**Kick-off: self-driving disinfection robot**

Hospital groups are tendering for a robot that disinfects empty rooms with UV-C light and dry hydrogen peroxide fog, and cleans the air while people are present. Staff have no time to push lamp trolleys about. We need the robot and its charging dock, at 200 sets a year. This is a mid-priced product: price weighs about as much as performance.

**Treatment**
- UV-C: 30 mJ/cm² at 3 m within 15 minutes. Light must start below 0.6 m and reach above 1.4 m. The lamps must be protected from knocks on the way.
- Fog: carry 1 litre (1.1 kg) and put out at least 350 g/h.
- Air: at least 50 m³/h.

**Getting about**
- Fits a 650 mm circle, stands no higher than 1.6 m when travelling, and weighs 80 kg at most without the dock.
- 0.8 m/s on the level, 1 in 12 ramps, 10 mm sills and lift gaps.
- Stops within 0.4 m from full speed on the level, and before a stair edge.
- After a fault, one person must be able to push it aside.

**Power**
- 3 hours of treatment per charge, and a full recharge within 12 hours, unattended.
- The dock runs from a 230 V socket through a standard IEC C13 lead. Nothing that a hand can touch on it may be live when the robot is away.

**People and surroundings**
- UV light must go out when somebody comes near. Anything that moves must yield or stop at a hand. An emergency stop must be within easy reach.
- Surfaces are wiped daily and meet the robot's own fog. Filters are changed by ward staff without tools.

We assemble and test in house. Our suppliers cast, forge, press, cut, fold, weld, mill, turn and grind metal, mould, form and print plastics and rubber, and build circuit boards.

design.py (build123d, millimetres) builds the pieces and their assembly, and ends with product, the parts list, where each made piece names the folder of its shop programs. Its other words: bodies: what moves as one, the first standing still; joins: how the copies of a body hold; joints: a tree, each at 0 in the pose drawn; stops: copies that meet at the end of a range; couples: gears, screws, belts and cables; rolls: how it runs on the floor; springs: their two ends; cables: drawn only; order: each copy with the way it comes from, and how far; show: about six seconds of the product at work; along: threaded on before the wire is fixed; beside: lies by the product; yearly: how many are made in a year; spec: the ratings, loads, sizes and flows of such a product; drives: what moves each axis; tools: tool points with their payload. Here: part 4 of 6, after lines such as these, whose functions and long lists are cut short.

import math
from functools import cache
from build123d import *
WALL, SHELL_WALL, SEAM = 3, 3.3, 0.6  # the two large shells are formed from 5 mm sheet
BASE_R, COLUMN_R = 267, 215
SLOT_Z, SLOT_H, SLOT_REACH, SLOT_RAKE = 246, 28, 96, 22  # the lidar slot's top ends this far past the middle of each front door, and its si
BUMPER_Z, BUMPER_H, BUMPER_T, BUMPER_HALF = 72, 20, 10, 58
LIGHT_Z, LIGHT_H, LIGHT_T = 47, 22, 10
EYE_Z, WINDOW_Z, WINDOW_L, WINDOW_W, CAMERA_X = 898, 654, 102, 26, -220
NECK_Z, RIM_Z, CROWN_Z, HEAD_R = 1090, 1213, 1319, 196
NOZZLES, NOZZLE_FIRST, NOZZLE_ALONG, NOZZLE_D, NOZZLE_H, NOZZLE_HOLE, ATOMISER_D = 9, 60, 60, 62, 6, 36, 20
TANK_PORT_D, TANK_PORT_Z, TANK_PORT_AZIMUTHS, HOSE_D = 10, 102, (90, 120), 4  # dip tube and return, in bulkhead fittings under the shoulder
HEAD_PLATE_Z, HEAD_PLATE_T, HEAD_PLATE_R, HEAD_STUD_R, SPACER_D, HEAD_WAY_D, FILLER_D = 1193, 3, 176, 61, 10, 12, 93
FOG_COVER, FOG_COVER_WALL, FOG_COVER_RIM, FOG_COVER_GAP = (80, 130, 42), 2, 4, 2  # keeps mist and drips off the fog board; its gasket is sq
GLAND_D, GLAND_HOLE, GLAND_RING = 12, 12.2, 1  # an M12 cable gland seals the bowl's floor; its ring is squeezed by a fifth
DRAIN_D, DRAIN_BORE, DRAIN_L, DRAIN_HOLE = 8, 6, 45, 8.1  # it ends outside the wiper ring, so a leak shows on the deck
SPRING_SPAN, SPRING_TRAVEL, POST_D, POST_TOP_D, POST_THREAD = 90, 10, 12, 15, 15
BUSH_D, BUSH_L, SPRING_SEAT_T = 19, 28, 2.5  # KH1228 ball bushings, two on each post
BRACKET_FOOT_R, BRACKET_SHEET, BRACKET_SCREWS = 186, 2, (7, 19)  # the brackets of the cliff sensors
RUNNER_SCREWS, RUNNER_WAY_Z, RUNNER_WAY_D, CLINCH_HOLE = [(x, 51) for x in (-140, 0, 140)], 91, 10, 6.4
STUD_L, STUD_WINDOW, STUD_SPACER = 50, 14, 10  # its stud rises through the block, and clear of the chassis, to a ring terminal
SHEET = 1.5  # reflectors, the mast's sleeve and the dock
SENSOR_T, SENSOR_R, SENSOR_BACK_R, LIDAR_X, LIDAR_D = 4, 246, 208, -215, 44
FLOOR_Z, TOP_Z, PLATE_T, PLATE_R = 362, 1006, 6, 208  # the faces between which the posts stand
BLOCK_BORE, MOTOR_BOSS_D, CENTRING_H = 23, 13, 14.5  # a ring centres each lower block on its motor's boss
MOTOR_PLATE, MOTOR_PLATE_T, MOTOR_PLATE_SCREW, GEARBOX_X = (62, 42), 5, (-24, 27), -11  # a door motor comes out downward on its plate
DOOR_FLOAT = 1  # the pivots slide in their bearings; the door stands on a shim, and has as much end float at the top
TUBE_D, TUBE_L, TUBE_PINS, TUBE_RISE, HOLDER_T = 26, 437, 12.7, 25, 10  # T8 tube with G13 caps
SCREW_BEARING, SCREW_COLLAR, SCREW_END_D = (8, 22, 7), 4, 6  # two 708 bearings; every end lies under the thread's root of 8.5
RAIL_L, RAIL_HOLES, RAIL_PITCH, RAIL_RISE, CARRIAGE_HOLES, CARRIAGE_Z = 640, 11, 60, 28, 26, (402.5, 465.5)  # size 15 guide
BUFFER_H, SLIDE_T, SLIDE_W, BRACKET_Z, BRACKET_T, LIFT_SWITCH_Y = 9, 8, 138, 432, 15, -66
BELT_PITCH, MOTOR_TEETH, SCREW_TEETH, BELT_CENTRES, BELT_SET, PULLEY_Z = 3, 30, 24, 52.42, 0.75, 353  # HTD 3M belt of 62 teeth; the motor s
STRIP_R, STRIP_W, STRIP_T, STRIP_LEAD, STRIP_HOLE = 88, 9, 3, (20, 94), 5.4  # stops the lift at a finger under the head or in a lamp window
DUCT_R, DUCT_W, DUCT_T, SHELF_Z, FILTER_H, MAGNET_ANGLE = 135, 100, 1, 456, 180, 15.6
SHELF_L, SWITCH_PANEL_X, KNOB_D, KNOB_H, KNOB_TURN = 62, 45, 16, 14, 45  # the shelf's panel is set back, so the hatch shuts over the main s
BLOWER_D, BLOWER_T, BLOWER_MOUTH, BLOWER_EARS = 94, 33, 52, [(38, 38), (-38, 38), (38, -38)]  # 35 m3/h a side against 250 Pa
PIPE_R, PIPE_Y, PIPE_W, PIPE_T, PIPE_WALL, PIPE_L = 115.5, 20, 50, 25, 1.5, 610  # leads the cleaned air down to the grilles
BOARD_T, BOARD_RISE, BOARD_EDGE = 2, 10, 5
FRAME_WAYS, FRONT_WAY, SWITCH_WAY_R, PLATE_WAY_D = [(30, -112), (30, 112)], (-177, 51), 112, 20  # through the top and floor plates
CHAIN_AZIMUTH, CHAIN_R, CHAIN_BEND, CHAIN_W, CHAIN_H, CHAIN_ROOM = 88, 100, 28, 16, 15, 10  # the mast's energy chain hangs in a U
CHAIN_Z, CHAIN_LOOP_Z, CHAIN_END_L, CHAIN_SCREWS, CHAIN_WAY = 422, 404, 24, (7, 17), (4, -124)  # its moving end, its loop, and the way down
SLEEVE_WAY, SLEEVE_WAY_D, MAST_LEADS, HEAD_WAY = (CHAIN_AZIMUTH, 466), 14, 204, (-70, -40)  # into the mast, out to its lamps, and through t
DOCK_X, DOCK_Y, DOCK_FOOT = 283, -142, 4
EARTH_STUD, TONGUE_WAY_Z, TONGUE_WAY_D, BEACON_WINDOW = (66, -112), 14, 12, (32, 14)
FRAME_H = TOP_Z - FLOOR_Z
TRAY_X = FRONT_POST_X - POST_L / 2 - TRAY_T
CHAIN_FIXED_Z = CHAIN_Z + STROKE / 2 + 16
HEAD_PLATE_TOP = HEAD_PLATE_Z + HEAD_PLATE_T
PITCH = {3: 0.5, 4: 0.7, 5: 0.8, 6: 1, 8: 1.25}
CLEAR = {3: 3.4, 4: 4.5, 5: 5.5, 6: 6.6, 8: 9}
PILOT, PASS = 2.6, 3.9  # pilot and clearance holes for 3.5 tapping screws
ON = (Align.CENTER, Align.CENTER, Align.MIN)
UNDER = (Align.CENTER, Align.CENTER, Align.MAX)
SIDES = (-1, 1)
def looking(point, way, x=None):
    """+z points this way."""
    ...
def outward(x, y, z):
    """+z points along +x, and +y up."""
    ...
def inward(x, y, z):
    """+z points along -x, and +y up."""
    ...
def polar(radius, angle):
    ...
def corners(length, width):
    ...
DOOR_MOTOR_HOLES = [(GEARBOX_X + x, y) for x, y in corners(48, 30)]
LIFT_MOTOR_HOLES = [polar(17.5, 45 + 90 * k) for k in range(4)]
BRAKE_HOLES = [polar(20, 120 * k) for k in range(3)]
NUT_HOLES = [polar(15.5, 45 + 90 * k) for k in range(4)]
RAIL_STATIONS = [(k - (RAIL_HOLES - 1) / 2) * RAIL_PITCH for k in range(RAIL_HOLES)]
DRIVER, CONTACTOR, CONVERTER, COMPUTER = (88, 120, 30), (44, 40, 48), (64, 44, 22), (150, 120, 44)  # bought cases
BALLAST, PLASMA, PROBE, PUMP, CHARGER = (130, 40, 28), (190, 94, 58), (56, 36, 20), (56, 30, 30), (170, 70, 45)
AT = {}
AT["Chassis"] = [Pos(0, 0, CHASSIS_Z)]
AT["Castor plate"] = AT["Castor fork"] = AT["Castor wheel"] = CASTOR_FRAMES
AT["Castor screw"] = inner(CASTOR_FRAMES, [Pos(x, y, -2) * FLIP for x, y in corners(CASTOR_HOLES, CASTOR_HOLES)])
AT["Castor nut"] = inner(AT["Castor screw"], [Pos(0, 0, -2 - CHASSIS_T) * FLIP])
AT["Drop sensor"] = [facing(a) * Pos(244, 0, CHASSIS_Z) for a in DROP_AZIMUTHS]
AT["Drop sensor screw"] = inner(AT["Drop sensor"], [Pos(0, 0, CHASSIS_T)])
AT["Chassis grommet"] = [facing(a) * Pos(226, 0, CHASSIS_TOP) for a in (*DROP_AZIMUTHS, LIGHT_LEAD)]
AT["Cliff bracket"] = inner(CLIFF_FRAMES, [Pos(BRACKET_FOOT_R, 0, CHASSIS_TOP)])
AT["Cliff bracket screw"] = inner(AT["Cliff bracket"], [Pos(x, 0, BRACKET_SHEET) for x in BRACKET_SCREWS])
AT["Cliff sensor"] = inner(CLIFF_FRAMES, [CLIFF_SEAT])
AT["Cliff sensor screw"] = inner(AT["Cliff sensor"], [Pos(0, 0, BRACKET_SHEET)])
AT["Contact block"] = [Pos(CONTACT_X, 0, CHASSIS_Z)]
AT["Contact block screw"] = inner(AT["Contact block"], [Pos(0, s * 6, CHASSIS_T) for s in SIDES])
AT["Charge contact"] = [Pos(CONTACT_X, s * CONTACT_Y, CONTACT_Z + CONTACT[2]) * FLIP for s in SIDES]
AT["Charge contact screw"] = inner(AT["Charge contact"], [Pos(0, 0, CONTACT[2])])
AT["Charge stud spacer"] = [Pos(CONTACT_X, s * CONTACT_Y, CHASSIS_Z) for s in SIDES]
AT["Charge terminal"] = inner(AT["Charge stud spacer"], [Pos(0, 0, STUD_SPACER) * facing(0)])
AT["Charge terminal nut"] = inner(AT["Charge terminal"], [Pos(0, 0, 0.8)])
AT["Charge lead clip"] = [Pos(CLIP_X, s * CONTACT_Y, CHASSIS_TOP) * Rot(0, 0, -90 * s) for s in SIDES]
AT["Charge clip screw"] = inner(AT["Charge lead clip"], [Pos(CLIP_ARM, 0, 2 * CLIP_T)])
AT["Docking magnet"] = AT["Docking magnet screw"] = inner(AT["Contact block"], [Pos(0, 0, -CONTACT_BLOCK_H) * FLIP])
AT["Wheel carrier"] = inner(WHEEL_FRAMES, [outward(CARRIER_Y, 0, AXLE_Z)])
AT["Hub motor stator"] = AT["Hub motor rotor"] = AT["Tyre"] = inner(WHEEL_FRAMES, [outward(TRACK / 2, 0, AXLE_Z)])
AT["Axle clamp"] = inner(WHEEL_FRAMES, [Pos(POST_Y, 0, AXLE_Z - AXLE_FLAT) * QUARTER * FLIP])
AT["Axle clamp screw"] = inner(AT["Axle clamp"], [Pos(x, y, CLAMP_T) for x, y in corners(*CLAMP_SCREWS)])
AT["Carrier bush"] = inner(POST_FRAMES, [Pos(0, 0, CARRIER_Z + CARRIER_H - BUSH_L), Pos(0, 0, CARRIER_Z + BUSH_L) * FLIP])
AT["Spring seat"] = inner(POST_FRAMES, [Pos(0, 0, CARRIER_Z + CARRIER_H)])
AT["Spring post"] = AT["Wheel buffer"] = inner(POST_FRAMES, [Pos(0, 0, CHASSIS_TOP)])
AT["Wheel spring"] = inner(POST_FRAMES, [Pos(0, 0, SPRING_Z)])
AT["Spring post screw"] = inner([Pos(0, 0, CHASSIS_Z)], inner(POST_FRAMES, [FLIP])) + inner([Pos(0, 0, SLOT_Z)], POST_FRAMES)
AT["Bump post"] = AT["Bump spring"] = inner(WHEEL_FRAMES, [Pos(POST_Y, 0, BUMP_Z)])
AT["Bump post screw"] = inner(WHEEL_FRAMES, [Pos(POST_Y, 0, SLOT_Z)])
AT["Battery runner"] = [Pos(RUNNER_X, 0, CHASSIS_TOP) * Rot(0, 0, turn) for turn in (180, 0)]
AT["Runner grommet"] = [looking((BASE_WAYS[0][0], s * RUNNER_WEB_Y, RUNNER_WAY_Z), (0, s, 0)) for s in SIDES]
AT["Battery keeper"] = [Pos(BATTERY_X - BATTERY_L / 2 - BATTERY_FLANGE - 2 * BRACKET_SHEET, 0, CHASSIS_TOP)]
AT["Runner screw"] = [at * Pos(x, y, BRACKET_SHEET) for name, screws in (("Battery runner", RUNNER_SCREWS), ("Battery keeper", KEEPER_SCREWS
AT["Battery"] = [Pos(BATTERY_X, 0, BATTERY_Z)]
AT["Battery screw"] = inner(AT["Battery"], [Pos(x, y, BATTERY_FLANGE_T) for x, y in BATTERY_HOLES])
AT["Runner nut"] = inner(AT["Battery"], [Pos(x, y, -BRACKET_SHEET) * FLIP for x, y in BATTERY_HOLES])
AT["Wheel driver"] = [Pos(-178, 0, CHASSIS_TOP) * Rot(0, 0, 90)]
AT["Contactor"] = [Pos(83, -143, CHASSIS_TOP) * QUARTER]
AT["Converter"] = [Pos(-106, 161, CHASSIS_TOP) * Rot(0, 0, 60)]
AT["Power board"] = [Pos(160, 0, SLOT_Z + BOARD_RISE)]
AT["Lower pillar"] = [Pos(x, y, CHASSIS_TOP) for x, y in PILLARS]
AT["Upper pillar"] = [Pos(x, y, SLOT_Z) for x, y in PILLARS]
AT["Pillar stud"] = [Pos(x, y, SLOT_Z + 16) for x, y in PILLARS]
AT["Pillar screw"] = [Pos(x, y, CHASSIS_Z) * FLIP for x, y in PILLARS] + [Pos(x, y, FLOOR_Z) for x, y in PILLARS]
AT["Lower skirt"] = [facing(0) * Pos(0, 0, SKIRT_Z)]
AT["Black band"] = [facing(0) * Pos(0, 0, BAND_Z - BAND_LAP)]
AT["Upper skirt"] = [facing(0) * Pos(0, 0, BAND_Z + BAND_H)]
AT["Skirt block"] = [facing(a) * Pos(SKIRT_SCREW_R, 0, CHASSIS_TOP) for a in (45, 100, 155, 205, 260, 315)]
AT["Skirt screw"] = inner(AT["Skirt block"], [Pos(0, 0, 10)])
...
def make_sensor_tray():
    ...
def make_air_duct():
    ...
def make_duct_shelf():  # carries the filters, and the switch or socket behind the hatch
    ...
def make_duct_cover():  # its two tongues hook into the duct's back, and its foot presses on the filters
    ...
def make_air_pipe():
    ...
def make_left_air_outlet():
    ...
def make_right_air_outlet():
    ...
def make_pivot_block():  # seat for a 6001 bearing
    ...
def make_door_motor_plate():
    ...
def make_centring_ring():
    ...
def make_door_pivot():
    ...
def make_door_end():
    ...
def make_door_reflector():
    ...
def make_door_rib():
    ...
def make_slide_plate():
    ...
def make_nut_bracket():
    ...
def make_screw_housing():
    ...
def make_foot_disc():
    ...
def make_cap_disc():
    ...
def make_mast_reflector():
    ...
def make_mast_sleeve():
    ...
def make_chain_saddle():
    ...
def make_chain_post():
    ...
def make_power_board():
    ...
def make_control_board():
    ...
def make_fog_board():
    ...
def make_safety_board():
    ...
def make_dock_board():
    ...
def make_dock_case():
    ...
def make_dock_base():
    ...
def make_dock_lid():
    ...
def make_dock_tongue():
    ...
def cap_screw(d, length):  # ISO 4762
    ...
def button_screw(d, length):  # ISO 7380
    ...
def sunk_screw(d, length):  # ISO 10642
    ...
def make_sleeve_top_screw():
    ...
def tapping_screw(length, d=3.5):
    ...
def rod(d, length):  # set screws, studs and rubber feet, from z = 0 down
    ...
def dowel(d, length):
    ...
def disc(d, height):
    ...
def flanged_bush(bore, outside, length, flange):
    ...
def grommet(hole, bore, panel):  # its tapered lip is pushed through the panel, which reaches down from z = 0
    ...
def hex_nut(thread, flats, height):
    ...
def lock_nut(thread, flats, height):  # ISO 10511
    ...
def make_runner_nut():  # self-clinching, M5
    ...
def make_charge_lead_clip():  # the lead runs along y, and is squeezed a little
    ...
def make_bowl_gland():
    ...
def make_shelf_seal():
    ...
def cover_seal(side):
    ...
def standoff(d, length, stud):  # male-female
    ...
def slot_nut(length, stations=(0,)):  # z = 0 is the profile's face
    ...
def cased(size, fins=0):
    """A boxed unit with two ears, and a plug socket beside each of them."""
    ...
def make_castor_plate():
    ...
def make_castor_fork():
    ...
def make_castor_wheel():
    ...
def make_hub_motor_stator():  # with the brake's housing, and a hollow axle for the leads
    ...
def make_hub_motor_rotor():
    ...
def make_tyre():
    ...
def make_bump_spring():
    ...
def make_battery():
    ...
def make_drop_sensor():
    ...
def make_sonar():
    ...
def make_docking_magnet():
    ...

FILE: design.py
@cache
def make_bumper():
    with BuildPart() as bumper:
        section = blended([(BASE_R, 0), (BASE_R + BUMPER_T, 1, 3), (BASE_R + BUMPER_T, BUMPER_H - 1, 3), (BASE_R, BUMPER_H)])
        revolve(Plane.XZ.rotated((0, 0, -BUMPER_HALF)) * section, Axis.Z, 2 * BUMPER_HALF)
    return bumper.part


@cache
def make_light_strip():
    r = BASE_R - WALL
    return spun([(r - LIGHT_T, 0, 3), (r, 0, 5), (r, LIGHT_H), (r - LIGHT_T, LIGHT_H)])


@cache
def make_lidar():
    with BuildPart() as lidar:
        Box(50, 58, 44, align=UNDER)
        fillet(lidar.edges().filter_by(Axis.Z), 4)
        Cone(LIDAR_D / 2, LIDAR_D / 2 - 2, SENSOR_T + SLOT_H - 1, align=ON)
        with Locations(*corners(40, 48)):
            Hole(1.5, 7)
    return lidar.part


def rail_section(play=0.0):
    half = [(7.5 + play, -play), (7.5 + play, 6.7), (5.5 + play, 8.7), (5.5 + play, 10.2), (7.5 + play, 12), (7.5 + play, 15 + play)]
    return Plane.XZ * blended(half + [(-x, z) for x, z in half[::-1]])


@cache
def make_rail():
    with BuildPart() as rail:
        extrude(rail_section(), RAIL_L / 2, both=True)
        with Locations(*[(0, y, 15) for y in RAIL_STATIONS]):
            CounterBoreHole(2.25, 3.75, 5.3)
    return rail.part


@cache
def make_carriage():
    with BuildPart() as carriage:
        with Locations((0, 0, 4.3)):
            Box(34, 39.4, RAIL_RISE - 4.3, align=ON)
            Box(33, 61.4, RAIL_RISE - 5.5, align=ON)
        extrude(rail_section(0.05), 40, both=True, mode=Mode.SUBTRACT)
        with Locations(*[(x, y, RAIL_RISE) for x, y in corners(CARRIAGE_HOLES, CARRIAGE_HOLES)]):
            Hole(2, 5)
    return carriage.part


@cache
def make_lead_screw():  # ends machined for pulley, lock nut, bearings, bush and brake
    end, seat, shoulder = SCREW_END_D / 2, SCREW_BEARING[0] / 2, 2 * SCREW_BEARING[2] + SCREW_COLLAR
    steps = [(end, -27), (end, -9), (seat, -9), (seat, shoulder), (6, shoulder), (6, FRAME_H - 2), (3.98, FRAME_H - 2), (3.98, FRAME_H + PLATE_T), (3, FRAME_H + PLATE_T), (3, FRAME_H + PLATE_T + 14)]
    with BuildPart() as screw:
        add(spun([(0, steps[0][1]), *steps, (0, steps[-1][1])]))
        with Locations((end + 1.5, 0, -27)):
            Box(4, 8, 17.5, align=ON, mode=Mode.SUBTRACT)  # flat for the pulley
        with Locations((4.5, 0, FRAME_H + PLATE_T)):
            Box(4, 8, 14, align=ON, mode=Mode.SUBTRACT)  # and for the brake
    return screw.part


@cache
def make_lead_nut():
    with BuildPart() as nut:
        add(spun([(6.05, -6), (20, -6), (20, 0), (11, 0), (11, 24), (6.05, 24)]))
        with Locations(*NUT_HOLES):
            Hole(CLEAR[4] / 2)
    return nut.part


@cache
def make_brake_body():
    with BuildPart() as body:
        add(spun([(17, 0), (23, 0), (23, 25), (6, 25), (6, 8.2), (17, 8.2)]))
        with Locations(*BRAKE_HOLES):
            Hole(1.6)
    return body.part


@cache
def make_brake_rotor():
    with BuildPart() as rotor:
        add(spun([(0, 0.1), (16.5, 0.1), (16.5, 4.1), (5.25, 4.1), (5.25, 8.1), (0, 8.1)]))
        with BuildSketch():
            Circle(3.01)
            split(bisect_by=Plane.YZ.offset(2.51), keep=Keep.BOTTOM)
        extrude(amount=10, mode=Mode.SUBTRACT)
    return rotor.part


@cache
def make_lift_motor():  # gearbox, can and encoder
    with BuildPart() as motor:
        add(spun([(12.2, -21.6), (12.2, -11.4), (4.1, -11.4), (4.1, 2.5), (12.5, 2.5), (12.5, 0), (21, 0), (21, -41.5), (20.5, -41.5), (20.5, -108.5), (18, -108.5), (18, -126), (0, -126), (0, -21.6)]))
        with Locations(*LIFT_MOTOR_HOLES):
            Hole(2, 8)
    return motor.part


@cache
def motor_shaft(inside, out, flat):  # 8 mm, 7 across its flat, with the gearbox's last wheel
    with BuildPart() as shaft:
        with Locations((0, 0, -inside)):
            Cylinder(4, inside + out, align=ON)
        with Locations((0, 0, -16.5)):
            Cylinder(12, 10)
        with Locations((5, 0, out)):
            Box(4, 8, flat, align=UNDER, mode=Mode.SUBTRACT)
    return shaft.part


def pitch_radius(teeth):
    return teeth * BELT_PITCH / (2 * math.pi)


@cache
def make_pulley(teeth, bore):
    r = pitch_radius(teeth) - 0.38
    with BuildPart() as pulley:
        add(spun([(bore / 2, 0), (10, 0), (10, 7.5), (r + 2, 7.5), (r + 2, 8.7), (r, 8.7), (r, 19), (r + 2, 19), (r + 2, 20.2), (bore / 2, 20.2)]))
        with Locations((0, 0, 8.7)):
            with PolarLocations(r - 0.3, teeth):
                Cylinder(0.95, 10.3, align=ON, mode=Mode.SUBTRACT)
        with Locations(looking((10, 0, 3.75), (1, 0, 0))):
            Hole(2, 9)
    return pulley.part


@cache
def make_lift_belt():
    def loop(more):
        big, small = pitch_radius(MOTOR_TEETH) + more, pitch_radius(SCREW_TEETH) + more
        angle = math.degrees(math.acos((big - small) / BELT_CENTRES))
        (x1, y1), (x2, y2) = polar(big, angle), polar(small, angle)
        with BuildSketch() as area:
            with BuildLine():
                ThreePointArc((x1, y1), (-big, 0), (x1, -y1))
                ThreePointArc((BELT_CENTRES + x2, -y2), (BELT_CENTRES + small, 0), (BELT_CENTRES + x2, y2))
                for s in SIDES:
                    Line((x1, s * y1), (BELT_CENTRES + x2, s * y2))
            make_face()
        return area.sketch

    with BuildPart() as belt:
        extrude(loop(0.8), 4.5, both=True)
        extrude(loop(-0.38), 4.5, both=True, mode=Mode.SUBTRACT)
    return belt.part


@cache
def make_door_motor():
    with BuildPart() as motor:
        with Locations((GEARBOX_X, 0)):
            Box(58, 40, 33, align=UNDER)
        fillet(motor.edges().filter_by(Axis.Z), 3)
        Cylinder(MOTOR_BOSS_D / 2, 3, align=ON)
        with Locations(inward(-40, 0, -16.5)):
            Cylinder(15.75, 54, align=ON)
        Hole(4.05, 30)
        with Locations((0, 0, -16.5)):
            Cylinder(12.2, 10.2, mode=Mode.SUBTRACT)
        with Locations(*DOOR_MOTOR_HOLES):
            Hole(2, 6)
    return motor.part


@cache
def make_end_switch():
    with BuildPart() as switch:
        Box(24, 12, 6, align=ON)
        with Locations((-8, 0)):
            Hole(CLEAR[3] / 2)
    return switch.part


@cache
def make_energy_chain():
    def run(height):
        far, near = CHAIN_BEND + height / 2, CHAIN_BEND - height / 2
        moving, fixed = CHAIN_Z - CHAIN_LOOP_Z, CHAIN_FIXED_Z - CHAIN_LOOP_Z
        with BuildSketch(Plane.XZ) as side:
            with BuildLine():
                for r in (far, near):
                    ThreePointArc((-r, 0), (0, -r), (r, 0))
                for s, top in zip(SIDES, (moving, fixed)):
                    Polyline((s * far, 0), (s * far, top), (s * near, top), (s * near, 0))
            make_face()
        return side.sketch

    outside, inside = run(CHAIN_H), run(CHAIN_ROOM)
    with BuildPart() as chain:
        extrude(outside, CHAIN_W / 2, both=True)
        extrude(inside, CHAIN_ROOM / 2, both=True, mode=Mode.SUBTRACT)
    return chain.part


@cache
def make_chain_end():
    with BuildPart() as end:
        with Locations((0, CHAIN_END_L / 2)):
            Box(CHAIN_W, CHAIN_END_L, CHAIN_H, align=ON)
        with Locations((0, CHAIN_END_L / 2, SHEET)):
            Box(CHAIN_ROOM, CHAIN_END_L, CHAIN_H, align=ON, mode=Mode.SUBTRACT)
        with Locations(*[(0, y) for y in CHAIN_SCREWS]):
            Hole(PASS / 2)
    return end.part


@cache
def make_presence_sensor():  # radar: it looks along +x, through the shell
    with BuildPart() as sensor:
        with Locations((4, 0)):
            Box(20, 22, 2, align=ON)
        with Locations((17, 0)):
            Box(10, 22, 30, align=ON)
        Hole(CLEAR[4] / 2)
    return sensor.part


@cache
def make_uv_tube():  # along y
    with BuildPart() as tube:
        Cylinder(TUBE_D / 2, TUBE_L, rotation=(90, 0, 0))
        with Locations(*[(x, y) for x, y in corners(TUBE_PINS, TUBE_L + 7)]):
            Cylinder(1.2, 7, rotation=(90, 0, 0))
    return tube.part


@cache
def make_tube_holder():  # G13: the pins slide down the slot and turn a quarter
    with BuildPart() as holder:
        extrude(Plane.XZ * blended([(-13, 0), (13, 0), (13, TUBE_RISE + 12, 10), (-13, TUBE_RISE + 12, 10)]), -HOLDER_T)
        with Locations((0, HOLDER_SCREW / 2 + 3)):
            Box(26, HOLDER_SCREW + 6, 3, align=ON)
        with Locations(looking((0, 0, TUBE_RISE), (0, -1, 0))):
            Hole(TUBE_PINS / 2 + 1.2, 7.5)
        with Locations((0, 0, TUBE_RISE)):
            Box(3, 15, 15, align=ON, mode=Mode.SUBTRACT)
        with Locations((0, HOLDER_SCREW)):
            Hole(2, 5)
    return holder.part


@cache
def make_fan():  # 80 x 25
    with BuildPart() as fan:
        with BuildSketch():
            RectangleRounded(80, 80, 4)
            holes([(0, 0)], 76)
            holes(FAN_HOLES, CLEAR[4])
        extrude(amount=25)
        Cylinder(17.5, 22, align=ON)
        for angle in (0, 90):
            Box(78, 3, 3, rotation=(0, 0, angle), align=ON)
        with Locations(*[Rot(0, 0, 360 * k / 7) * Pos(25, 0, 13) * Rot(35, 0, 0) for k in range(7)]):
            Box(22, 18, 1)
    return fan.part


@cache
def make_blower():  # draws through the face that it stands on, and blows toward -y
    r = BLOWER_D / 2
    with BuildPart() as blower:
        with BuildSketch():
            with Locations(*BLOWER_EARS):
                Circle(8.5)
            holes(BLOWER_EARS, CLEAR[4])
        extrude(amount=4)
        with BuildSketch():
            Circle(r)
            with Locations((-PIPE_Y, -BLOWER_MOUTH / 2)):
                Rectangle(PIPE_W + 3, BLOWER_MOUTH)
        extrude(amount=BLOWER_T)
        with Locations((0, 0, 2)):
            Cylinder(r - 2.5, BLOWER_T - 4, align=ON, mode=Mode.SUBTRACT)
            Hole(32, 3)
        with Locations((-PIPE_Y, -BLOWER_MOUTH / 2, DUCT_R - PIPE_R)):
            Box(PIPE_W + 0.1, BLOWER_MOUTH, PIPE_T + 0.1, mode=Mode.SUBTRACT)
        with Locations((0, 0, BLOWER_T)):
            Cylinder(20, BLOWER_T - 6, align=UNDER)  # the rotor
    return blower.part


@cache
def make_plasma_module():  # the air runs along it, between its plates
    length, width, height = PLASMA
    with BuildPart() as module:
        add(cased(PLASMA))
        with Locations((0, 0, 12)):
            with GridLocations(1, width / 10, 1, 9):
                Box(length, width / 10 - 2, height - 15, align=ON, mode=Mode.SUBTRACT)
    return module.part


@cache
def make_filter(thickness, pleats):  # its foam edge is squeezed in the duct
    width = DUCT_W - 2 * DUCT_T + 1
    with BuildPart() as cartridge:
        Box(thickness, width, FILTER_H, align=ON)
        with Locations((thickness / 2, 0, 6)):
            with GridLocations(1, (width - 10) / pleats, 1, pleats):
                Box(thickness, 4, FILTER_H - 12, align=ON, mode=Mode.SUBTRACT)
    return cartridge.part


@cache
def panel_part(thread, bezel, rise, depth, sunk=0):
    """A round part that a nut holds in a panel."""
    face = [(0, rise - sunk), (bezel / 2 - 4, rise - sunk), (bezel / 2 - 3, rise)] if sunk else [(0, rise)]
    return spun([*face, (bezel / 2 - 1, rise), (bezel / 2, 0), (thread / 2, 0), (thread / 2, -depth), (0, -depth)])


@cache
def make_main_switch():
    with BuildPart() as switch:
        add(panel_part(19, 22, 2, 30))
        Hole(3.03, 7)
        with BuildSketch():
            SlotArc(Edge.make_circle(5.5, start_angle=-KNOB_TURN, end_angle=KNOB_TURN), 2.04)  # ends the knob's turn
        extrude(amount=2, mode=Mode.SUBTRACT)
    return switch.part


@cache
def make_main_switch_knob():
    with BuildPart() as knob:
        add(spun([(0, -6), (3, -6), (3, 2.05), (KNOB_D / 2, 2.05), (KNOB_D / 2, 6, 1), (0, 6)]))
        with BuildSketch(Plane.XY.offset(4)):
            SlotOverall(KNOB_D - 0.5, 5, rotation=90)
        extrude(amount=KNOB_H - 2)
        with Locations((5.5, 0, 0.3)):
            Cylinder(1, 2, align=ON)
    return knob.part


@cache
def make_depth_camera():
    with BuildPart() as camera:
        with BuildSketch():
            SlotOverall(WINDOW_L - 4, WINDOW_W - 1, rotation=90)
        extrude(amount=-25)
        with Locations(*[(0, y) for y in (-32, -14, 18, 33)]):
            Hole(4.5, 0.6)  # lenses and projector
        with Locations(*[(0, s * 22.5, -25) for s in SIDES]):
            Hole(1.5, 8)
    return camera.part


@cache
def make_speaker():
    return spun([(0, -5), (8, -5), (22, 0), (25, 0), (25, -2), (19.5, -8), (12.5, -8), (12.5, -16), (0, -16)])


@cache
def make_stop_button():
    return spun([(0, 5), (9.1, 5), (9.1, 11), (14.75, 11, 1.2), (14.75, 0), (11, 0), (11, -13), (0, -13)])


@cache
def make_stop_mushroom():
    return spun([(0, 10), (9, 10), (9, 21), (16, 21, 1.5), (16, 35, 5), (0, 36)])


@cache
def make_stop_nut():
    return spun([(11, -2), (14.5, -2), (14.5, -8), (11, -8)])


@cache
def make_stop_contacts():
    with BuildPart() as contacts:
        with Locations((0, 0, -13)):
            Box(29, 29, 6, align=UNDER)
            Box(20, 38, 34, align=UNDER)
    return contacts.part


@cache
def make_atomiser():  # piezo mesh disc on a small cup, with a tee whose two nuts clamp the ring hose
    with BuildPart() as atomiser:
        add(spun([(0, 0.6), (4, 0.6), (4, 1), (ATOMISER_D / 2, 1), (ATOMISER_D / 2, -9), (2.5, -9), (2.5, -17), (0, -17)]))
        with Locations((0, 0, -14)):
            Cylinder(2, 16, rotation=(90, 0, 0))
        with Locations(*[(0, s * 7, -14) for s in SIDES]):
            Cylinder(3.5, 6, rotation=(90, 0, 0))
    return atomiser.part


@cache
def make_tank_fitting():
    return spun([(1.2, -16), (2, -16), (2, -11), (3, -11), (3, 2), (7, 2), (7, 5), (3, 5), (3, 7), (4.5, 7), (4.5, 15), (1.2, 15)])


@cache
def make_loom_plug():
    with BuildPart() as plug:
        Box(20, 8, 2, align=UNDER)
        with Locations((0, 0, -2)):
            Box(20, 36, 18, align=UNDER)
    return plug.part


@cache
def make_plate_seal():  # the bowl squeezes it by 30%, so the fan's air leaves by the nozzles only
    with BuildPart() as seal:
        with Locations((0, 0, 2)):
            Torus(HEAD_PLATE_R - 2, 2.5)
        split(bisect_by=Plane.XY, keep=Keep.TOP)
    return seal.part


@cache
def make_level_sensor():
    with BuildPart() as sensor:
        Box(12, 20, 34, align=ON)
    return sensor.part


@cache
def make_add_on_camera():
    with BuildPart() as camera:
        extrude(Plane.XZ * blended([(-58, 0), (40, 0), (40, 12), (-8, 34), (-24, 31)]), 20, both=True)
        with Locations((20, 0, 28)):
            Cylinder(28, 50, rotation=(90, 0, 0))
        with Locations((55, -4, 14), (57, -4, 32)):
            Cylinder(13, 34, rotation=(90, 0, 0))
        with Locations((-3, 10, 30)):
            Cylinder(3, 34, align=ON)
        with Locations((-3, 10, 64)):
            Box(30, 10, 6, rotation=(0, -8, 0))  # thumb screw
        Hole(3, 10)
    return camera.part


@cache
def make_camera_strap():
    with BuildPart() as strap:
        with Locations(looking((20, -25, 28), (0, -1, 0), (-0.94, 0, 0.34))):
            add(arc_wall(30, 6, 2, 55))
    return strap.part


@cache
def snap_in(rim, cut, rise, depth, mouth=None):
    """A rectangular part that snaps into the dock's wall."""
    with BuildPart() as part:
        Box(*rim, rise, align=ON)
        Box(cut[0] - 0.2, cut[1] - 0.2, depth, align=UNDER)
        with Locations((0, 0, -SHEET - 0.05)):
            Box(cut[0] + 1, 5, 2, align=UNDER)
        if mouth:
            with Locations((0, 0, rise)):
                Box(*mouth, 17, align=UNDER, mode=Mode.SUBTRACT)
    return part.part


@cache
def make_mains_plug():
    with BuildPart() as plug:
        with Locations((0, 0, 3)):
            Box(24, 16, 16, align=UNDER)
            Box(32, 24, 34, align=ON)
        with Locations((16, 0, 26)):
            Cone(8, 5, 30, rotation=(0, 90, 0), align=ON)
    return plug.part


@cache
def make_earth_tag():
    with BuildPart() as tag:
        with BuildSketch():
            Circle(4.25)
            Rectangle(9, 4, align=(Align.MIN, Align.CENTER))
            holes([(0, 0)], 4.3)
        extrude(amount=0.8)
        with Locations(outward(8, 0, 2.2)):
            Cylinder(2.2, 10, align=ON)
    return tag.part


@cache
def make_dock_contact():  # sprung pad; the robot's contact runs up its slope and presses it down by 3
    return spun([(0, 9.5), (5, 9.5, 6), (12, 5, 2), (12, 0), (7.9, 0), (7.9, -16), (0, -16)])

if __name__ == "__main__":
    assembly = Compound(children=[
        *[at * make_chassis() for at in AT["Chassis"]],  # Chassis
        *[at * make_castor_plate() for at in AT["Castor plate"]],  # Castor plate
        *[at * make_castor_fork() for at in AT["Castor fork"]],  # Castor fork
        *[at * make_castor_wheel() for at in AT["Castor wheel"]],  # Castor wheel
        *[at * button_screw(6, 14) for at in AT["Castor screw"]],  # Castor screw
        *[at * lock_nut(6, 10, 7) for at in AT["Castor nut"]],  # Castor nut
        *[at * make_drop_sensor() for at in AT["Drop sensor"]],  # Drop sensor
        *[at * cap_screw(4, 12) for at in AT["Drop sensor screw"]],  # Drop sensor screw
        *[at * grommet(10, 7, 4) for at in AT["Chassis grommet"]],  # Chassis grommet
        *[at * make_cliff_bracket() for at in AT["Cliff bracket"]],  # Cliff bracket
        *[at * button_screw(4, 5) for at in AT["Cliff bracket screw"]],  # Cliff bracket screw
        *[at * make_drop_sensor() for at in AT["Cliff sensor"]],  # Cliff sensor
        *[at * cap_screw(4, 10) for at in AT["Cliff sensor screw"]],  # Cliff sensor screw
        *[at * make_contact_block() for at in AT["Contact block"]],  # Contact block
        *[at * cap_screw(4, 14) for at in AT["Contact block screw"]],  # Contact block screw
        *[at * make_charge_contact() for at in AT["Charge contact"]],  # Charge contact
        *[at * sunk_screw(4, STUD_L) for at in AT["Charge contact screw"]],  # Charge contact screw
        *[at * hex_nut(4, 7, STUD_SPACER) for at in AT["Charge stud spacer"]],  # Charge stud spacer
        *[at * make_earth_tag() for at in AT["Charge terminal"]],  # Charge terminal
        *[at * lock_nut(4, 7, 5) for at in AT["Charge terminal nut"]],  # Charge terminal nut
        *[at * make_charge_lead_clip() for at in AT["Charge lead clip"]],  # Charge lead clip
        *[at * button_screw(4, 6) for at in AT["Charge clip screw"]],  # Charge clip screw
        *[at * make_docking_magnet() for at in AT["Docking magnet"]],  # Docking magnet
        *[at * sunk_screw(3, 12) for at in AT["Docking magnet screw"]],  # Docking magnet screw
        *[at * make_wheel_carrier() for at in AT["Wheel carrier"]],  # Wheel carrier
        *[at * make_hub_motor_stator() for at in AT["Hub motor stator"]],  # Hub motor stator
        *[at * make_hub_motor_rotor() for at in AT["Hub motor rotor"]],  # Hub motor rotor
        *[at * make_tyre() for at in AT["Tyre"]],  # Tyre
        *[at * make_axle_clamp() for at in AT["Axle clamp"]],  # Axle clamp
        *[at * cap_screw(4, 14) for at in AT["Axle clamp screw"]],  # Axle clamp screw
        *[at * make_ring(BUSH_D, POST_D, BUSH_L) for at in AT["Carrier bush"]],  # Carrier bush
        *[at * make_ring(24, 13, SPRING_SEAT_T) for at in AT["Spring seat"]],  # Spring seat
        *[at * make_spring_post() for at in AT["Spring post"]],  # Spring post
        *[at * make_wheel_buffer() for at in AT["Wheel buffer"]],  # Wheel buffer
        *[at * make_wheel_spring() for at in AT["Wheel spring"]],  # Wheel spring
        *[at * cap_screw(6, 16) for at in AT["Spring post screw"]],  # Spring post screw
        *[at * make_bump_post() for at in AT["Bump post"]],  # Bump post
        *[at * make_bump_spring() for at in AT["Bump spring"]],  # Bump spring
        *[at * cap_screw(8, 20) for at in AT["Bump post screw"]],  # Bump post screw
        *[at * make_battery_runner() for at in AT["Battery runner"]],  # Battery runner
        *[at * make_runner_nut() for at in AT["Runner nut"]],  # Runner nut
        *[at * grommet(RUNNER_WAY_D, 6, BRACKET_SHEET) for at in AT["Runner grommet"]],  # Runner grommet
        *[at * make_battery_keeper() for at in AT["Battery keeper"]],  # Battery keeper
        *[at * button_screw(4, 6) for at in AT["Runner screw"]],  # Runner screw
        *[at * make_battery() for at in AT["Battery"]],  # Battery
        *[at * cap_screw(5, 10) for at in AT["Battery screw"]],  # Battery screw
        *[at * cased(DRIVER, 9) for at in AT["Wheel driver"]],  # Wheel driver
        *[at * cased(CONTACTOR) for at in AT["Contactor"]],  # Contactor
        *[at * cased(CONVERTER, 5) for at in AT["Converter"]],  # Converter
        *[at * make_power_board() for at in AT["Power board"]],  # Power board
        *[at * make_lower_pillar() for at in AT["Lower pillar"]],  # Lower pillar
        *[at * make_upper_pillar() for at in AT["Upper pillar"]],  # Upper pillar
        *[at * rod(8, 35) for at in AT["Pillar stud"]],  # Pillar stud
        *[at * cap_screw(8, 20) for at in AT["Pillar screw"]],  # Pillar screw
        *[at * make_lower_skirt() for at in AT["Lower skirt"]],  # Lower skirt
        *[at * make_black_band() for at in AT["Black band"]],  # Black band
        *[at * make_upper_skirt() for at in AT["Upper skirt"]],  # Upper skirt
        *[at * make_skirt_block() for at in AT["Skirt block"]],  # Skirt block
        *[at * cap_screw(4, 14) for at in AT["Skirt screw"]],  # Skirt screw
        *[at * make_battery_hatch() for at in AT["Battery hatch"]],  # Battery hatch
        *[at * make_battery_hatch_band() for at in AT["Battery hatch band"]],  # Battery hatch band
        *[at * make_battery_hatch_block() for at in AT["Battery hatch block"]],  # Battery hatch block
        *[at * cap_screw(4, 14) for at in AT["Battery hatch screw"]],  # Battery hatch screw
        *[at * make_sonar() for at in AT["Sonar"]],  # Sonar
        *[at * panel_part(16, 20, 2, 18) for at in AT["Dock receiver"]],  # Dock receiver
        *[at * hex_nut(16, 19, 3) for at in AT["Dock receiver nut"]],  # Dock receiver nut
        *[at * make_bumper() for at in AT["Bumper"]],  # Bumper
        *[at * make_light_strip() for at in AT["Light strip"]],  # Light strip
        *[at * make_sensor_deck() for at in AT["Sensor deck"]],  # Sensor deck
        *[at * grommet(35, 28, 4) for at in AT["Deck grommet"]],  # Deck grommet
        *[at * make_lidar() for at in AT["Lidar"]],  # Lidar
        *[at * button_screw(3, 10) for at in AT["Lidar screw"]],  # Lidar screw
        *[at * cased(COMPUTER, 13) for at in AT["Computer"]],  # Computer
        *[at * make_slot_grille() for at in AT["Slot grille"]],  # Slot grille
        *[at * make_slot_wall() for at in AT["Slot wall"]],  # Slot wall
        *[at * make_slot_roof() for at in AT["Slot roof"]],  # Slot roof
        *[at * cap_screw(4, 35) for at in AT["Slot roof screw"]],  # Slot roof screw
        *[at * tapping_screw(9.5) for at in AT["Slot wall screw"]],  # Slot wall screw
        *[at * make_floor_plate() for at in AT["Floor plate"]],  # Floor plate
        *[at * make_top_plate() for at in AT["Top plate"]],  # Top plate
        *[at * make_frame_post() for at in AT["Frame post"]],  # Frame post
        *[at * cap_screw(5, 16) for at in AT["Frame screw"]],  # Frame screw
        *[at * make_rail() for at in AT["Rail"]],  # Rail
        *[at * slot_nut(RAIL_L, tuple(RAIL_STATIONS)) for at in AT["Nut bar"]],  # Nut bar
        *[at * cap_screw(4, 14) for at in AT["Rail screw"]],  # Rail screw
        *[at * make_carriage() for at in AT["Carriage"]],  # Carriage
        *[at * cap_screw(4, 12) for at in AT["Carriage screw"]],  # Carriage screw
        *[at * make_slide_plate() for at in AT["Slide plate"]],  # Slide plate
        *[at * make_nut_bracket() for at in AT["Nut bracket"]],  # Nut bracket
        *[at * cap_screw(5, 16) for at in AT["Nut bracket screw"]],  # Nut bracket screw
        *[at * make_screw_housing() for at in AT["Screw housing"]],  # Screw housing
        *[at * make_lead_screw() for at in AT["Lead screw"]],  # Lead screw
        *[at * make_lead_nut() for at in AT["Lead nut"]],  # Lead nut
        *[at * cap_screw(4, 16) for at in AT["Lead nut screw"]],  # Lead nut screw
        *[at * make_ring(12, 8.05, SCREW_COLLAR) for at in AT["Screw collar"]],  # Screw collar
        *[at * make_ring(12.1, SCREW_BEARING[0], SCREW_BEARING[2]) for at in AT["Screw bearing inner"]],  # Screw bearing inner
        *[at * make_ring(SCREW_BEARING[1], 12.2, SCREW_BEARING[2]) for at in AT["Screw bearing outer"]],  # Screw bearing outer
        *[at * hex_nut(8, 12, 8) for at in AT["Screw lock nut"]],  # Screw lock nut
        *[at * cap_screw(4, 12) for at in AT["Housing screw"]],  # Housing screw
        *[at * flanged_bush(8, 10, 7, 15) for at in AT["Screw bush"]],  # Screw bush
        *[at * make_brake_body() for at in AT["Brake body"]],  # Brake body
        *[at * make_brake_rotor() for at in AT["Brake rotor"]],  # Brake rotor
        *[at * cap_screw(3, 30) for at in AT["Brake screw"]],  # Brake screw
        *[at * make_lift_motor() for at in AT["Lift motor"]],  # Lift motor
        *[at * motor_shaft(21, 22, 16) for at in AT["Lift motor shaft"]],  # Lift motor shaft
        *[at * make_ring(9, 4.3, 0.8) for at in AT["Lift motor washer"]],  # Lift motor washer
        *[at * button_screw(4, 12) for at in AT["Lift motor screw"]],  # Lift motor screw
        *[at * make_pulley(MOTOR_TEETH, 8) for at in AT["Motor pulley"]],  # Motor pulley
        *[at * make_pulley(SCREW_TEETH, SCREW_END_D) for at in AT["Screw pulley"]],  # Screw pulley
        *[at * rod(4, 6) for at in AT["Pulley set screw"]],  # Pulley set screw
        *[at * make_lift_belt() for at in AT["Lift belt"]],  # Lift belt
        *[at * rod(10, BUFFER_H) for at in AT["Lift buffer"]],  # Lift buffer
        *[at * disc(10, 3) for at in AT["Lift magnet"]],  # Lift magnet
        *[at * make_end_switch() for at in AT["End switch"]],  # End switch
        *[at * button_screw(3, 12) for at in AT["End switch screw"]],  # End switch screw
        *[at * make_energy_chain() for at in AT["Energy chain"]],  # Energy chain
        *[at * make_chain_end() for at in AT["Chain end"]],  # Chain end
        *[at * make_chain_saddle() for at in AT["Chain saddle"]],  # Chain saddle
        *[at * tapping_screw(16) for at in AT["Chain saddle screw"]],  # Chain saddle screw
        *[at * button_screw(3, 8) for at in AT["Chain end screw"]],  # Chain end screw
        *[at * make_chain_post() for at in AT["Chain post"]],  # Chain post
        *[at * cap_screw(5, 16) for at in AT["Chain post screw"]],  # Chain post screw
        *[at * make_foot_disc() for at in AT["Foot disc"]],  # Foot disc
        *[at * cap_screw(5, 16) for at in AT["Foot disc screw"]],  # Foot disc screw
        *[at * make_cap_disc() for at in AT["Cap disc"]],  # Cap disc
        *[at * make_mast_reflector() for at in AT["Mast reflector"]],  # Mast reflector
        *[at * grommet(8, 5, SHEET) for at in AT["Lamp lead grommet"]],  # Lamp lead grommet
        *[at * button_screw(4, 10) for at in AT["Mast reflector screw"]],  # Mast reflector screw
        *[at * make_mast_sleeve() for at in AT["Mast sleeve"]],  # Mast sleeve
        *[at * grommet(SLEEVE_WAY_D, 10, SHEET) for at in AT["Sleeve grommet"]],  # Sleeve grommet
        *[at * button_screw(4, 8) for at in AT["Sleeve screw"]],  # Sleeve screw
        *[at * make_sleeve_top_screw() for at in AT["Sleeve top screw"]],  # Sleeve top screw
        *[at * cased(BALLAST) for at in AT["Mast ballast"]],  # Mast ballast
        *[at * make_door_motor() for at in AT["Door motor"]],  # Door motor
        *[at * motor_shaft(30, 15 + MOTOR_PLATE_T, 12) for at in AT["Door motor shaft"]],  # Door motor shaft
        *[at * make_door_motor_plate() for at in AT["Door motor plate"]],  # Door motor plate
        *[at * cap_screw(5, 12) for at in AT["Motor plate screw"]],  # Motor plate screw
        *[at * sunk_screw(4, 10) for at in AT["Door motor screw"]],  # Door motor screw
        *[at * make_pivot_block() for at in AT["Pivot block"]],  # Pivot block
        *[at * cap_screw(5, 18) for at in AT["Pivot block screw"]],  # Pivot block screw
        *[at * make_ring(17.1, 12, 8) for at in AT["Door bearing inner"]],  # Door bearing inner
        *[at * make_ring(28, 17.2, 8) for at in AT["Door bearing outer"]],  # Door bearing outer
        *[at * make_centring_ring() for at in AT["Centring ring"]],  # Centring ring

        *[at * make_ring(16, 12.1, DOOR_FLOAT) for at in AT["Door shim"]],  # Door shim
        *[at * make_door_end() for at in AT["Door end"]],  # Door end
        *[at * make_door_pivot() for at in AT["Door pivot"]],  # Door pivot
        *[at * flanged_bush(7, 9.4, 6.5, 12) for at in AT["Lamp lead bush"]],  # Lamp lead bush
        *[at * button_screw(4, 10) for at in AT["Door screw"]],  # Door screw
        *[at * make_door_reflector() for at in AT["Door reflector"]],  # Door reflector
        *[at * make_door_rib() for at in AT["Door rib"]],  # Door rib
        *[at * make_door_skin() for at in AT["Door skin"]],  # Door skin
        *[at * dowel(5, 8) for at in AT["Door stop pin"]],  # Door stop pin
        *[at * disc(10, 8) for at in AT["Door magnet"]],  # Door magnet
        *[at * make_uv_tube() for at in AT["UV tube"]],  # UV tube
        *[at * make_tube_holder() for at in AT["Tube holder"]],  # Tube holder
        *[at * tapping_screw(9.5) for at in AT["Holder screw"]],  # Holder screw
        *[at * cased(BALLAST) for at in AT["Door ballast"]],  # Door ballast
        *[at * make_presence_sensor() for at in AT["Presence sensor"]],  # Presence sensor
        *[at * make_ring(9, 4.3, 0.8) for at in AT["Presence sensor washer"]],  # Presence sensor washer
        *[at * button_screw(4, 8) for at in AT["Presence sensor screw"]],  # Presence sensor screw
        *[at * make_sensor_post() for at in AT["Sensor post"]],  # Sensor post
        *[at * cap_screw(4, 14) for at in AT["Sensor post screw"]],  # Sensor post screw
        *[at * grommet(PLATE_WAY_D, 16, PLATE_T) for at in AT["Plate grommet"]],  # Plate grommet
        *[at * make_air_duct() for at in AT["Air duct"]],  # Air duct
        *[at * grommet(12, 8, 1) for at in AT["Duct grommet"]],  # Duct grommet
        *[at * grommet(12, 2.8, 1) for at in AT["Plasma grommet"]],  # Plasma grommet
        *[at * tapping_screw(6.5) for at in AT["Blanking screw"]],  # Blanking screw
        *[at * tapping_screw(13) for at in AT["Duct foot screw"]],  # Duct foot screw
        *[at * tapping_screw(13) for at in AT["Duct top screw"]],  # Duct top screw
        *[at * make_duct_shelf() for at in AT["Duct shelf"]],  # Duct shelf
        *[at * tapping_screw(6.5) for at in AT["Shelf screw"]],  # Shelf screw
        *[at * make_shelf_seal() for at in AT["Shelf seal"]],  # Shelf seal
        *[at * make_main_switch() for at in AT["Main switch"]],  # Main switch
        *[at * make_main_switch_knob() for at in AT["Main switch knob"]],  # Main switch knob
        *[at * panel_part(19, 23, 3, 20, 2.5) for at in AT["Charge socket"]],  # Charge socket
        *[at * hex_nut(19, 22, 3) for at in AT["Panel nut"]],  # Panel nut
        *[at * make_filter(14, 6) for at in AT["Carbon filter"]],  # Carbon filter
        *[at * make_filter(25, 11) for at in AT["Dust filter"]],  # Dust filter
        *[at * make_plasma_module() for at in AT["Plasma module"]],  # Plasma module
        *[at * make_blower() for at in AT["Air fan"]],  # Air fan
        *[at * button_screw(4, 12) for at in AT["Blower screw"]],  # Blower screw
        *[at * lock_nut(4, 7, 5) for at in AT["Blower nut"]],  # Blower nut
        *[at * make_air_pipe() for at in AT["Air pipe"]],  # Air pipe
        *[at * make_left_air_outlet() for at in AT["Left air outlet"]],  # Left air outlet
        *[at * make_right_air_outlet() for at in AT["Right air outlet"]],  # Right air outlet
        *[at * button_screw(4, 6) for at in AT["Outlet screw"]],  # Outlet screw
        *[at * tapping_screw(9.5) for at in AT["Sheet unit screw"]],  # Sheet unit screw
        *[at * make_duct_cover() for at in AT["Duct cover"]],  # Duct cover
        *[at * cover_seal(-1) for at in AT["Left cover seal"]],  # Left cover seal
        *[at * cover_seal(1) for at in AT["Right cover seal"]],  # Right cover seal
        *[at * tapping_screw(6.5) for at in AT["Cover screw"]],  # Cover screw
        *[at * make_filter_panel() for at in AT["Filter panel"]],  # Filter panel
        *[at * make_service_hatch() for at in AT["Service hatch"]],  # Service hatch
        *[at * make_panel_pull() for at in AT["Panel pull"]],  # Panel pull
        *[at * disc(8, 3) for at in AT["Panel magnet"]],  # Panel magnet
        *[at * make_sensor_tray() for at in AT["Sensor tray"]],  # Sensor tray
        *[at * button_screw(4, 8) for at in AT["Tray screw"]],  # Tray screw
        *[at * slot_nut(12) for at in AT["Slot nut"]],  # Slot nut
        *[at * make_control_board() for at in AT["Control board"]],  # Control board
        *[at * make_safety_board() for at in AT["Safety board"]],  # Safety board
        *[at * cased(PROBE, 4) for at in AT["Air probe"]],  # Air probe
        *[at * make_depth_camera() for at in AT["Depth camera"]],  # Depth camera
        *[at * make_ring(8, 3.2, TRAY_X - CAMERA_X - 25) for at in AT["Camera spacer"]],  # Camera spacer
        *[at * cap_screw(3, 40) for at in AT["Camera screw"]],  # Camera screw
        *[at * make_front_shell() for at in AT["Front shell"]],  # Front shell
        *[at * make_rear_shell() for at in AT["Rear shell"]],  # Rear shell
        *[at * make_deck() for at in AT["Deck"]],  # Deck
        *[at * make_upper_nose() for at in AT["Upper nose"]],  # Upper nose
        *[at * make_lower_nose() for at in AT["Lower nose"]],  # Lower nose
        *[at * make_nose_splice() for at in AT["Nose splice"]],  # Nose splice
        *[at * make_camera_bezel() for at in AT["Camera bezel"]],  # Camera bezel
        *[at * make_upper_left_boss() for at in AT["Upper left boss"]],  # Upper left boss
        *[at * make_upper_right_boss() for at in AT["Upper right boss"]],  # Upper right boss
        *[at * make_lower_left_boss() for at in AT["Lower left boss"]],  # Lower left boss
        *[at * make_lower_right_boss() for at in AT["Lower right boss"]],  # Lower right boss
        *[at * make_speaker_seat() for at in AT["Speaker seat"]],  # Speaker seat
        *[at * cap_screw(3, 10) for at in AT["Nose screw"]],  # Nose screw
        *[at * panel_part(22, 34, 3, 28, 2) for at in AT["Front camera"]],  # Front camera
        *[at * hex_nut(22, 25, 3) for at in AT["Front camera nut"]],  # Front camera nut
        *[at * make_shell_block() for at in AT["Shell block"]],  # Shell block
        *[at * cap_screw(5, 16) for at in AT["Shell screw"]],  # Shell screw
        *[at * make_shell_rib() for at in AT["Shell rib"]],  # Shell rib
        *[at * make_skirt_tab() for at in AT["Skirt tab"]],  # Skirt tab
        *[at * make_left_apron_block() for at in AT["Left apron block"]],  # Left apron block
        *[at * make_right_apron_block() for at in AT["Right apron block"]],  # Right apron block
        *[at * tapping_screw(13) for at in AT["Apron screw"]],  # Apron screw
        *[at * make_rear_lug() for at in AT["Rear lug"]],  # Rear lug
        *[at * cap_screw(5, 16) for at in AT["Lug screw"]],  # Lug screw
        *[at * button_screw(5, 12) for at in AT["Rear shell screw"]],  # Rear shell screw
        *[at * make_speaker() for at in AT["Speaker"]],  # Speaker
        *[at * make_handle() for at in AT["Handle"]],  # Handle
        *[at * make_handle_wedge() for at in AT["Handle wedge"]],  # Handle wedge
        *[at * make_handle_block() for at in AT["Handle block"]],  # Handle block
        *[at * cap_screw(6, 70) for at in AT["Handle screw"]],  # Handle screw
        *[at * cap_screw(6, 25) for at in AT["Handle block screw"]],  # Handle block screw
        *[at * make_deck_standoff() for at in AT["Deck standoff"]],  # Deck standoff
        *[at * cap_screw(5, 16) for at in AT["Standoff screw"]],  # Standoff screw
        *[at * make_wiper_ring() for at in AT["Wiper ring"]],  # Wiper ring
        *[at * sunk_screw(5, 16) for at in AT["Deck screw"]],  # Deck screw
        *[at * make_ring(2 * (STRIP_R + STRIP_W), 2 * STRIP_R, STRIP_T) for at in AT["Neck safety strip"]],  # Neck safety strip
        *[at * make_stop_cup() for at in AT["Stop cup"]],  # Stop cup
        *[at * make_stop_button() for at in AT["Stop button"]],  # Stop button
        *[at * make_stop_mushroom() for at in AT["Stop mushroom"]],  # Stop mushroom
        *[at * make_stop_nut() for at in AT["Stop nut"]],  # Stop nut
        *[at * make_stop_contacts() for at in AT["Stop contacts"]],  # Stop contacts
        *[at * make_bowl() for at in AT["Bowl"]],  # Bowl
        *[at * make_dome() for at in AT["Dome"]],  # Dome
        *[at * button_screw(4, 10) for at in AT["Bowl screw"]],  # Bowl screw
        *[at * make_ring(SPACER_D, 5.3, WALL) for at in AT["Standoff spacer"]],  # Standoff spacer
        *[at * standoff(5, HEAD_PLATE_Z - NECK_Z - WALL, 10) for at in AT["Bowl standoff"]],  # Bowl standoff
        *[at * standoff(5, CROWN_Z - WALL - HEAD_PLATE_TOP, 10) for at in AT["Dome standoff"]],  # Dome standoff
        *[at * button_screw(5, 12) for at in AT["Dome screw"]],  # Dome screw
        *[at * make_head_plate() for at in AT["Head plate"]],  # Head plate
        *[at * make_plate_seal() for at in AT["Plate seal"]],  # Plate seal
        *[at * grommet(HEAD_WAY_D, 4.2, 3) for at in AT["Head grommet"]],  # Head grommet
        *[at * make_bowl_gland() for at in AT["Bowl gland"]],  # Bowl gland
        *[at * make_ring(15, GLAND_D, 1.25 * GLAND_RING) for at in AT["Bowl gland ring"]],  # Bowl gland ring
        *[at * hex_nut(GLAND_D, 17, 4) for at in AT["Bowl gland nut"]],  # Bowl gland nut
        *[at * make_ring(DRAIN_D, DRAIN_BORE, DRAIN_L) for at in AT["Drain spout"]],  # Drain spout
        *[at * make_head_gasket() for at in AT["Head gasket"]],  # Head gasket
        *[at * make_tank() for at in AT["Tank"]],  # Tank
        *[at * grommet(TANK_PORT_D + 0.6, 6, WALL) for at in AT["Tank grommet"]],  # Tank grommet
        *[at * make_tank_fitting() for at in AT["Tank fitting"]],  # Tank fitting
        *[at * hex_nut(6, 13, 4) for at in AT["Tank fitting nut"]],  # Tank fitting nut
        *[at * make_tank_pad() for at in AT["Tank pad"]],  # Tank pad
        *[at * make_level_sensor() for at in AT["Level sensor"]],  # Level sensor
        *[at * make_fan() for at in AT["Fog fan"]],  # Fog fan
        *[at * cased(PUMP) for at in AT["Fog pump"]],  # Fog pump
        *[at * make_fog_board() for at in AT["Fog board"]],  # Fog board
        *[at * make_fog_cover() for at in AT["Fog cover"]],  # Fog cover
        *[at * make_fog_cover_gasket() for at in AT["Fog cover gasket"]],  # Fog cover gasket
        *[at * button_screw(3, 8) for at in AT["Fog cover screw"]],  # Fog cover screw
        *[at * grommet(HEAD_WAY_D, 6, FOG_COVER_WALL) for at in AT["Fog cover grommet"]],  # Fog cover grommet
        *[at * make_loom_plug() for at in AT["Loom plug"]],  # Loom plug
        *[at * make_nozzle_seat() for at in AT["Nozzle seat"]],  # Nozzle seat
        *[at * make_atomiser() for at in AT["Atomiser"]],  # Atomiser
        *[at * make_cap() for at in AT["Cap"]],  # Cap
        *[at * make_cap_liner() for at in AT["Cap liner"]],  # Cap liner
        *[at * make_add_on_camera() for at in AT["Add-on camera"]],  # Add-on camera
        *[at * make_camera_strap() for at in AT["Camera strap"]],  # Camera strap
        *[at * button_screw(6, 12) for at in AT["Add-on screw"]],  # Add-on screw
        *[at * cap_screw(4, 35) for at in AT["Fan screw"]],  # Fan screw
        *[at * lock_nut(4, 7, 5) for at in AT["Fan nut"]],  # Fan nut
        *[at * standoff(3, BOARD_RISE, 6) for at in AT["Board standoff"]],  # Board standoff
        *[at * button_screw(3, 6) for at in AT["Board screw"]],  # Board screw

        *[at * button_screw(4, 6) for at in AT["Unit screw"]],  # Unit screw
        *[at * tapping_screw(6.5) for at in AT["Module screw"]],  # Module screw
        *[at * make_dock_base() for at in AT["Dock base"]],  # Dock base
        *[at * make_dock_case() for at in AT["Dock case"]],  # Dock case
        *[at * make_dock_lid() for at in AT["Dock lid"]],  # Dock lid
        *[at * make_dock_tongue() for at in AT["Dock tongue"]],  # Dock tongue
        *[at * rod(16, DOCK_FOOT) for at in AT["Dock foot"]],  # Dock foot
        *[at * grommet(12, 8, 1.5) for at in AT["Dock grommet"]],  # Dock grommet
        *[at * disc(4, 10) for at in AT["Earth stud"]],  # Earth stud
        *[at * make_earth_tag() for at in AT["Earth tag"]],  # Earth tag
        *[at * lock_nut(4, 7, 5) for at in AT["Earth nut"]],  # Earth nut
        *[at * cased(CHARGER, 9) for at in AT["Charger"]],  # Charger
        *[at * tapping_screw(6.5) for at in AT["Charger screw"]],  # Charger screw
        *[at * snap_in((31, 24), (27.5, 20), 3, 24, (24, 16)) for at in AT["Dock inlet"]],  # Dock inlet
        *[at * make_mains_plug() for at in AT["Mains plug"]],  # Mains plug
        *[at * snap_in((24, 26), (19.2, 22), 4, 14) for at in AT["Dock switch"]],  # Dock switch
        *[at * snap_in((36, 18), BEACON_WINDOW, 1.5, 14) for at in AT["Dock beacon"]],  # Dock beacon
        *[at * make_dock_contact() for at in AT["Dock contact"]],  # Dock contact
        *[at * make_end_switch() for at in AT["Dock reed switch"]],  # Dock reed switch
        *[at * make_dock_board() for at in AT["Dock board"]],  # Dock board
        *[at * hex_nut(3, 5.5, BOARD_RISE) for at in AT["Dock spacer"]],  # Dock spacer
        *[at * button_screw(3, 6) for at in AT["Dock board screw"]],  # Dock board screw
        *[at * tapping_screw(9.5) for at in AT["Tongue screw"]],  # Tongue screw
        *[at * tapping_screw(9.5) for at in AT["Lid screw"]],  # Lid screw
    ])


# The product

ALU, ALU_SHEET, STEEL, GALVANISED = "aluminium 6061-T6", "aluminium 5052-H32", "mild steel S235", "galvanised steel DX51D"
WHITE, WHITE_PAINT, GREY = "#ececee plastic", "#ececee paint", "#6c6f7c plastic"
HUB_MOTOR = "brushless hub motor 24 V 150 W, 130 x 44 polyurethane tyre, 4 N m rated, 12 N m peak, 1024-line encoder, 2.5 N m spring-applied brake"  # holds on 5 degrees, and stops at 1.1 m/s2
DOOR_MOTOR = "worm gear motor for a lamp door, 24 V 0.2 A, 10 rpm, 0.8 N m, slip clutch set to 1 N m, 8 mm D shaft"  # 13 N at the door's edge, and a hand turns it back
CHAIN = "energy chain 16 x 15, 10 x 10 inside, bend radius R28, 390 long, with end brackets"
MAIN_SWITCH = "selector switch 19 mm with knob, three latching positions (push, off, on), 24 V 5 A"
GLAND = "cable gland M12 x 1.5, cable 3.5 to 7 mm, stainless, IP68, with silicone sealing ring and lock nut"
EDGE_SEAL = "self-adhesive edge seal, closed-cell EPDM sponge U 2.6 x 5 for 1 mm sheet"
RECEIVER = "infrared docking receiver M16 x 1 with bezel and back nut, 5 V, RS485"
RADAR = ("24 GHz FMCW person-tracking radar for mobile robots, 5 V 0.12 A, 6 m, 140 x 70 degrees; reads the wheel speeds over RS485 and drops the echoes of the standing room; "
         "its contact opens at a person, a masked face or a lost bus")


def made(name, material, finish, **more):
    return {name: {"folder": name.lower().replace(" ", "_"), "material": material, "finish": finish, **more}}


def unit(bought, material, finish, grams, threads=(), **more):
    return {"bought": bought, "material": material, "finish": finish, "grams": grams, **({"threads": list(threads)} if threads else {}), **more}


def thread(d, start, end, at=(0, 0), male=False, pitch=None):
    return {"male": male, "d": d, "pitch": pitch or PITCH[d], "from": [*at, start], "to": [*at, end]}


PIECES = {
    **made("Chassis", STEEL, "black powder paint"),
    **made("Contact block", "acetal (POM)", "black plastic"),
    **made("Charge contact", "copper", "nickel"),
    **made("Wheel carrier", ALU, "aluminium"),
    **made("Axle clamp", "structural steel S355", "zinc steel"),
    **made("Spring post", "bearing steel 100Cr6", "ground steel"),
    **made("Bump post", ALU, "aluminium"),
    **made("Cliff bracket", GALVANISED, "zinc steel"),
    **made("Wheel buffer", "rubber", "black rubber"),
    **made("Wheel spring", "spring steel", "zinc steel"),
    **made("Battery runner", GALVANISED, "zinc steel"),
    **made("Battery keeper", GALVANISED, "zinc steel"),
    **made("Power board", "FR4", "green"),
    **made("Lower pillar", ALU, "aluminium"),
    **made("Upper pillar", ALU, "aluminium"),
    **made("Lower skirt", "ABS", WHITE),
    **made("Black band", "PC", "#0c0c0e plastic"),
    **made("Upper skirt", "ABS", WHITE),
    **made("Skirt block", "ABS", WHITE),
    **made("Battery hatch", "ABS", WHITE),
    **made("Battery hatch band", "PC", "#0c0c0e plastic"),
    **made("Battery hatch block", "ABS", WHITE),
    **made("Sensor deck", ALU_SHEET, WHITE_PAINT),
    **made("Slot grille", "PA12", "#26262a plastic"),
    **made("Slot wall", ALU_SHEET, WHITE_PAINT),
    **made("Slot roof", ALU_SHEET, WHITE_PAINT),
    **made("Floor plate", ALU, "aluminium"),
    **made("Top plate", ALU, "aluminium"),
    **made("Frame post", "aluminium 6063-T6", "aluminium"),
    **made("Slide plate", ALU, "aluminium"),
    **made("Nut bracket", ALU, "aluminium"),
    **made("Screw housing", ALU, "aluminium"),
    **made("Foot disc", ALU, "aluminium"),
    **made("Cap disc", ALU, "aluminium"),
    **made("Mast reflector", ALU_SHEET, "polished aluminium"),
    **made("Mast sleeve", ALU_SHEET, WHITE_PAINT),
    **made("Chain saddle", "PA12", "black plastic"),
    **made("Chain post", ALU, "aluminium"),
    **made("Centring ring", ALU, "aluminium"),
    **made("Door motor plate", ALU, "aluminium"),
    **made("Pivot block", ALU, "aluminium"),
    **made("Door end", ALU, "aluminium"),
    **made("Door pivot", "free-cutting steel 11SMnPb30", "zinc steel"),
    **made("Door reflector", ALU_SHEET, "polished aluminium"),
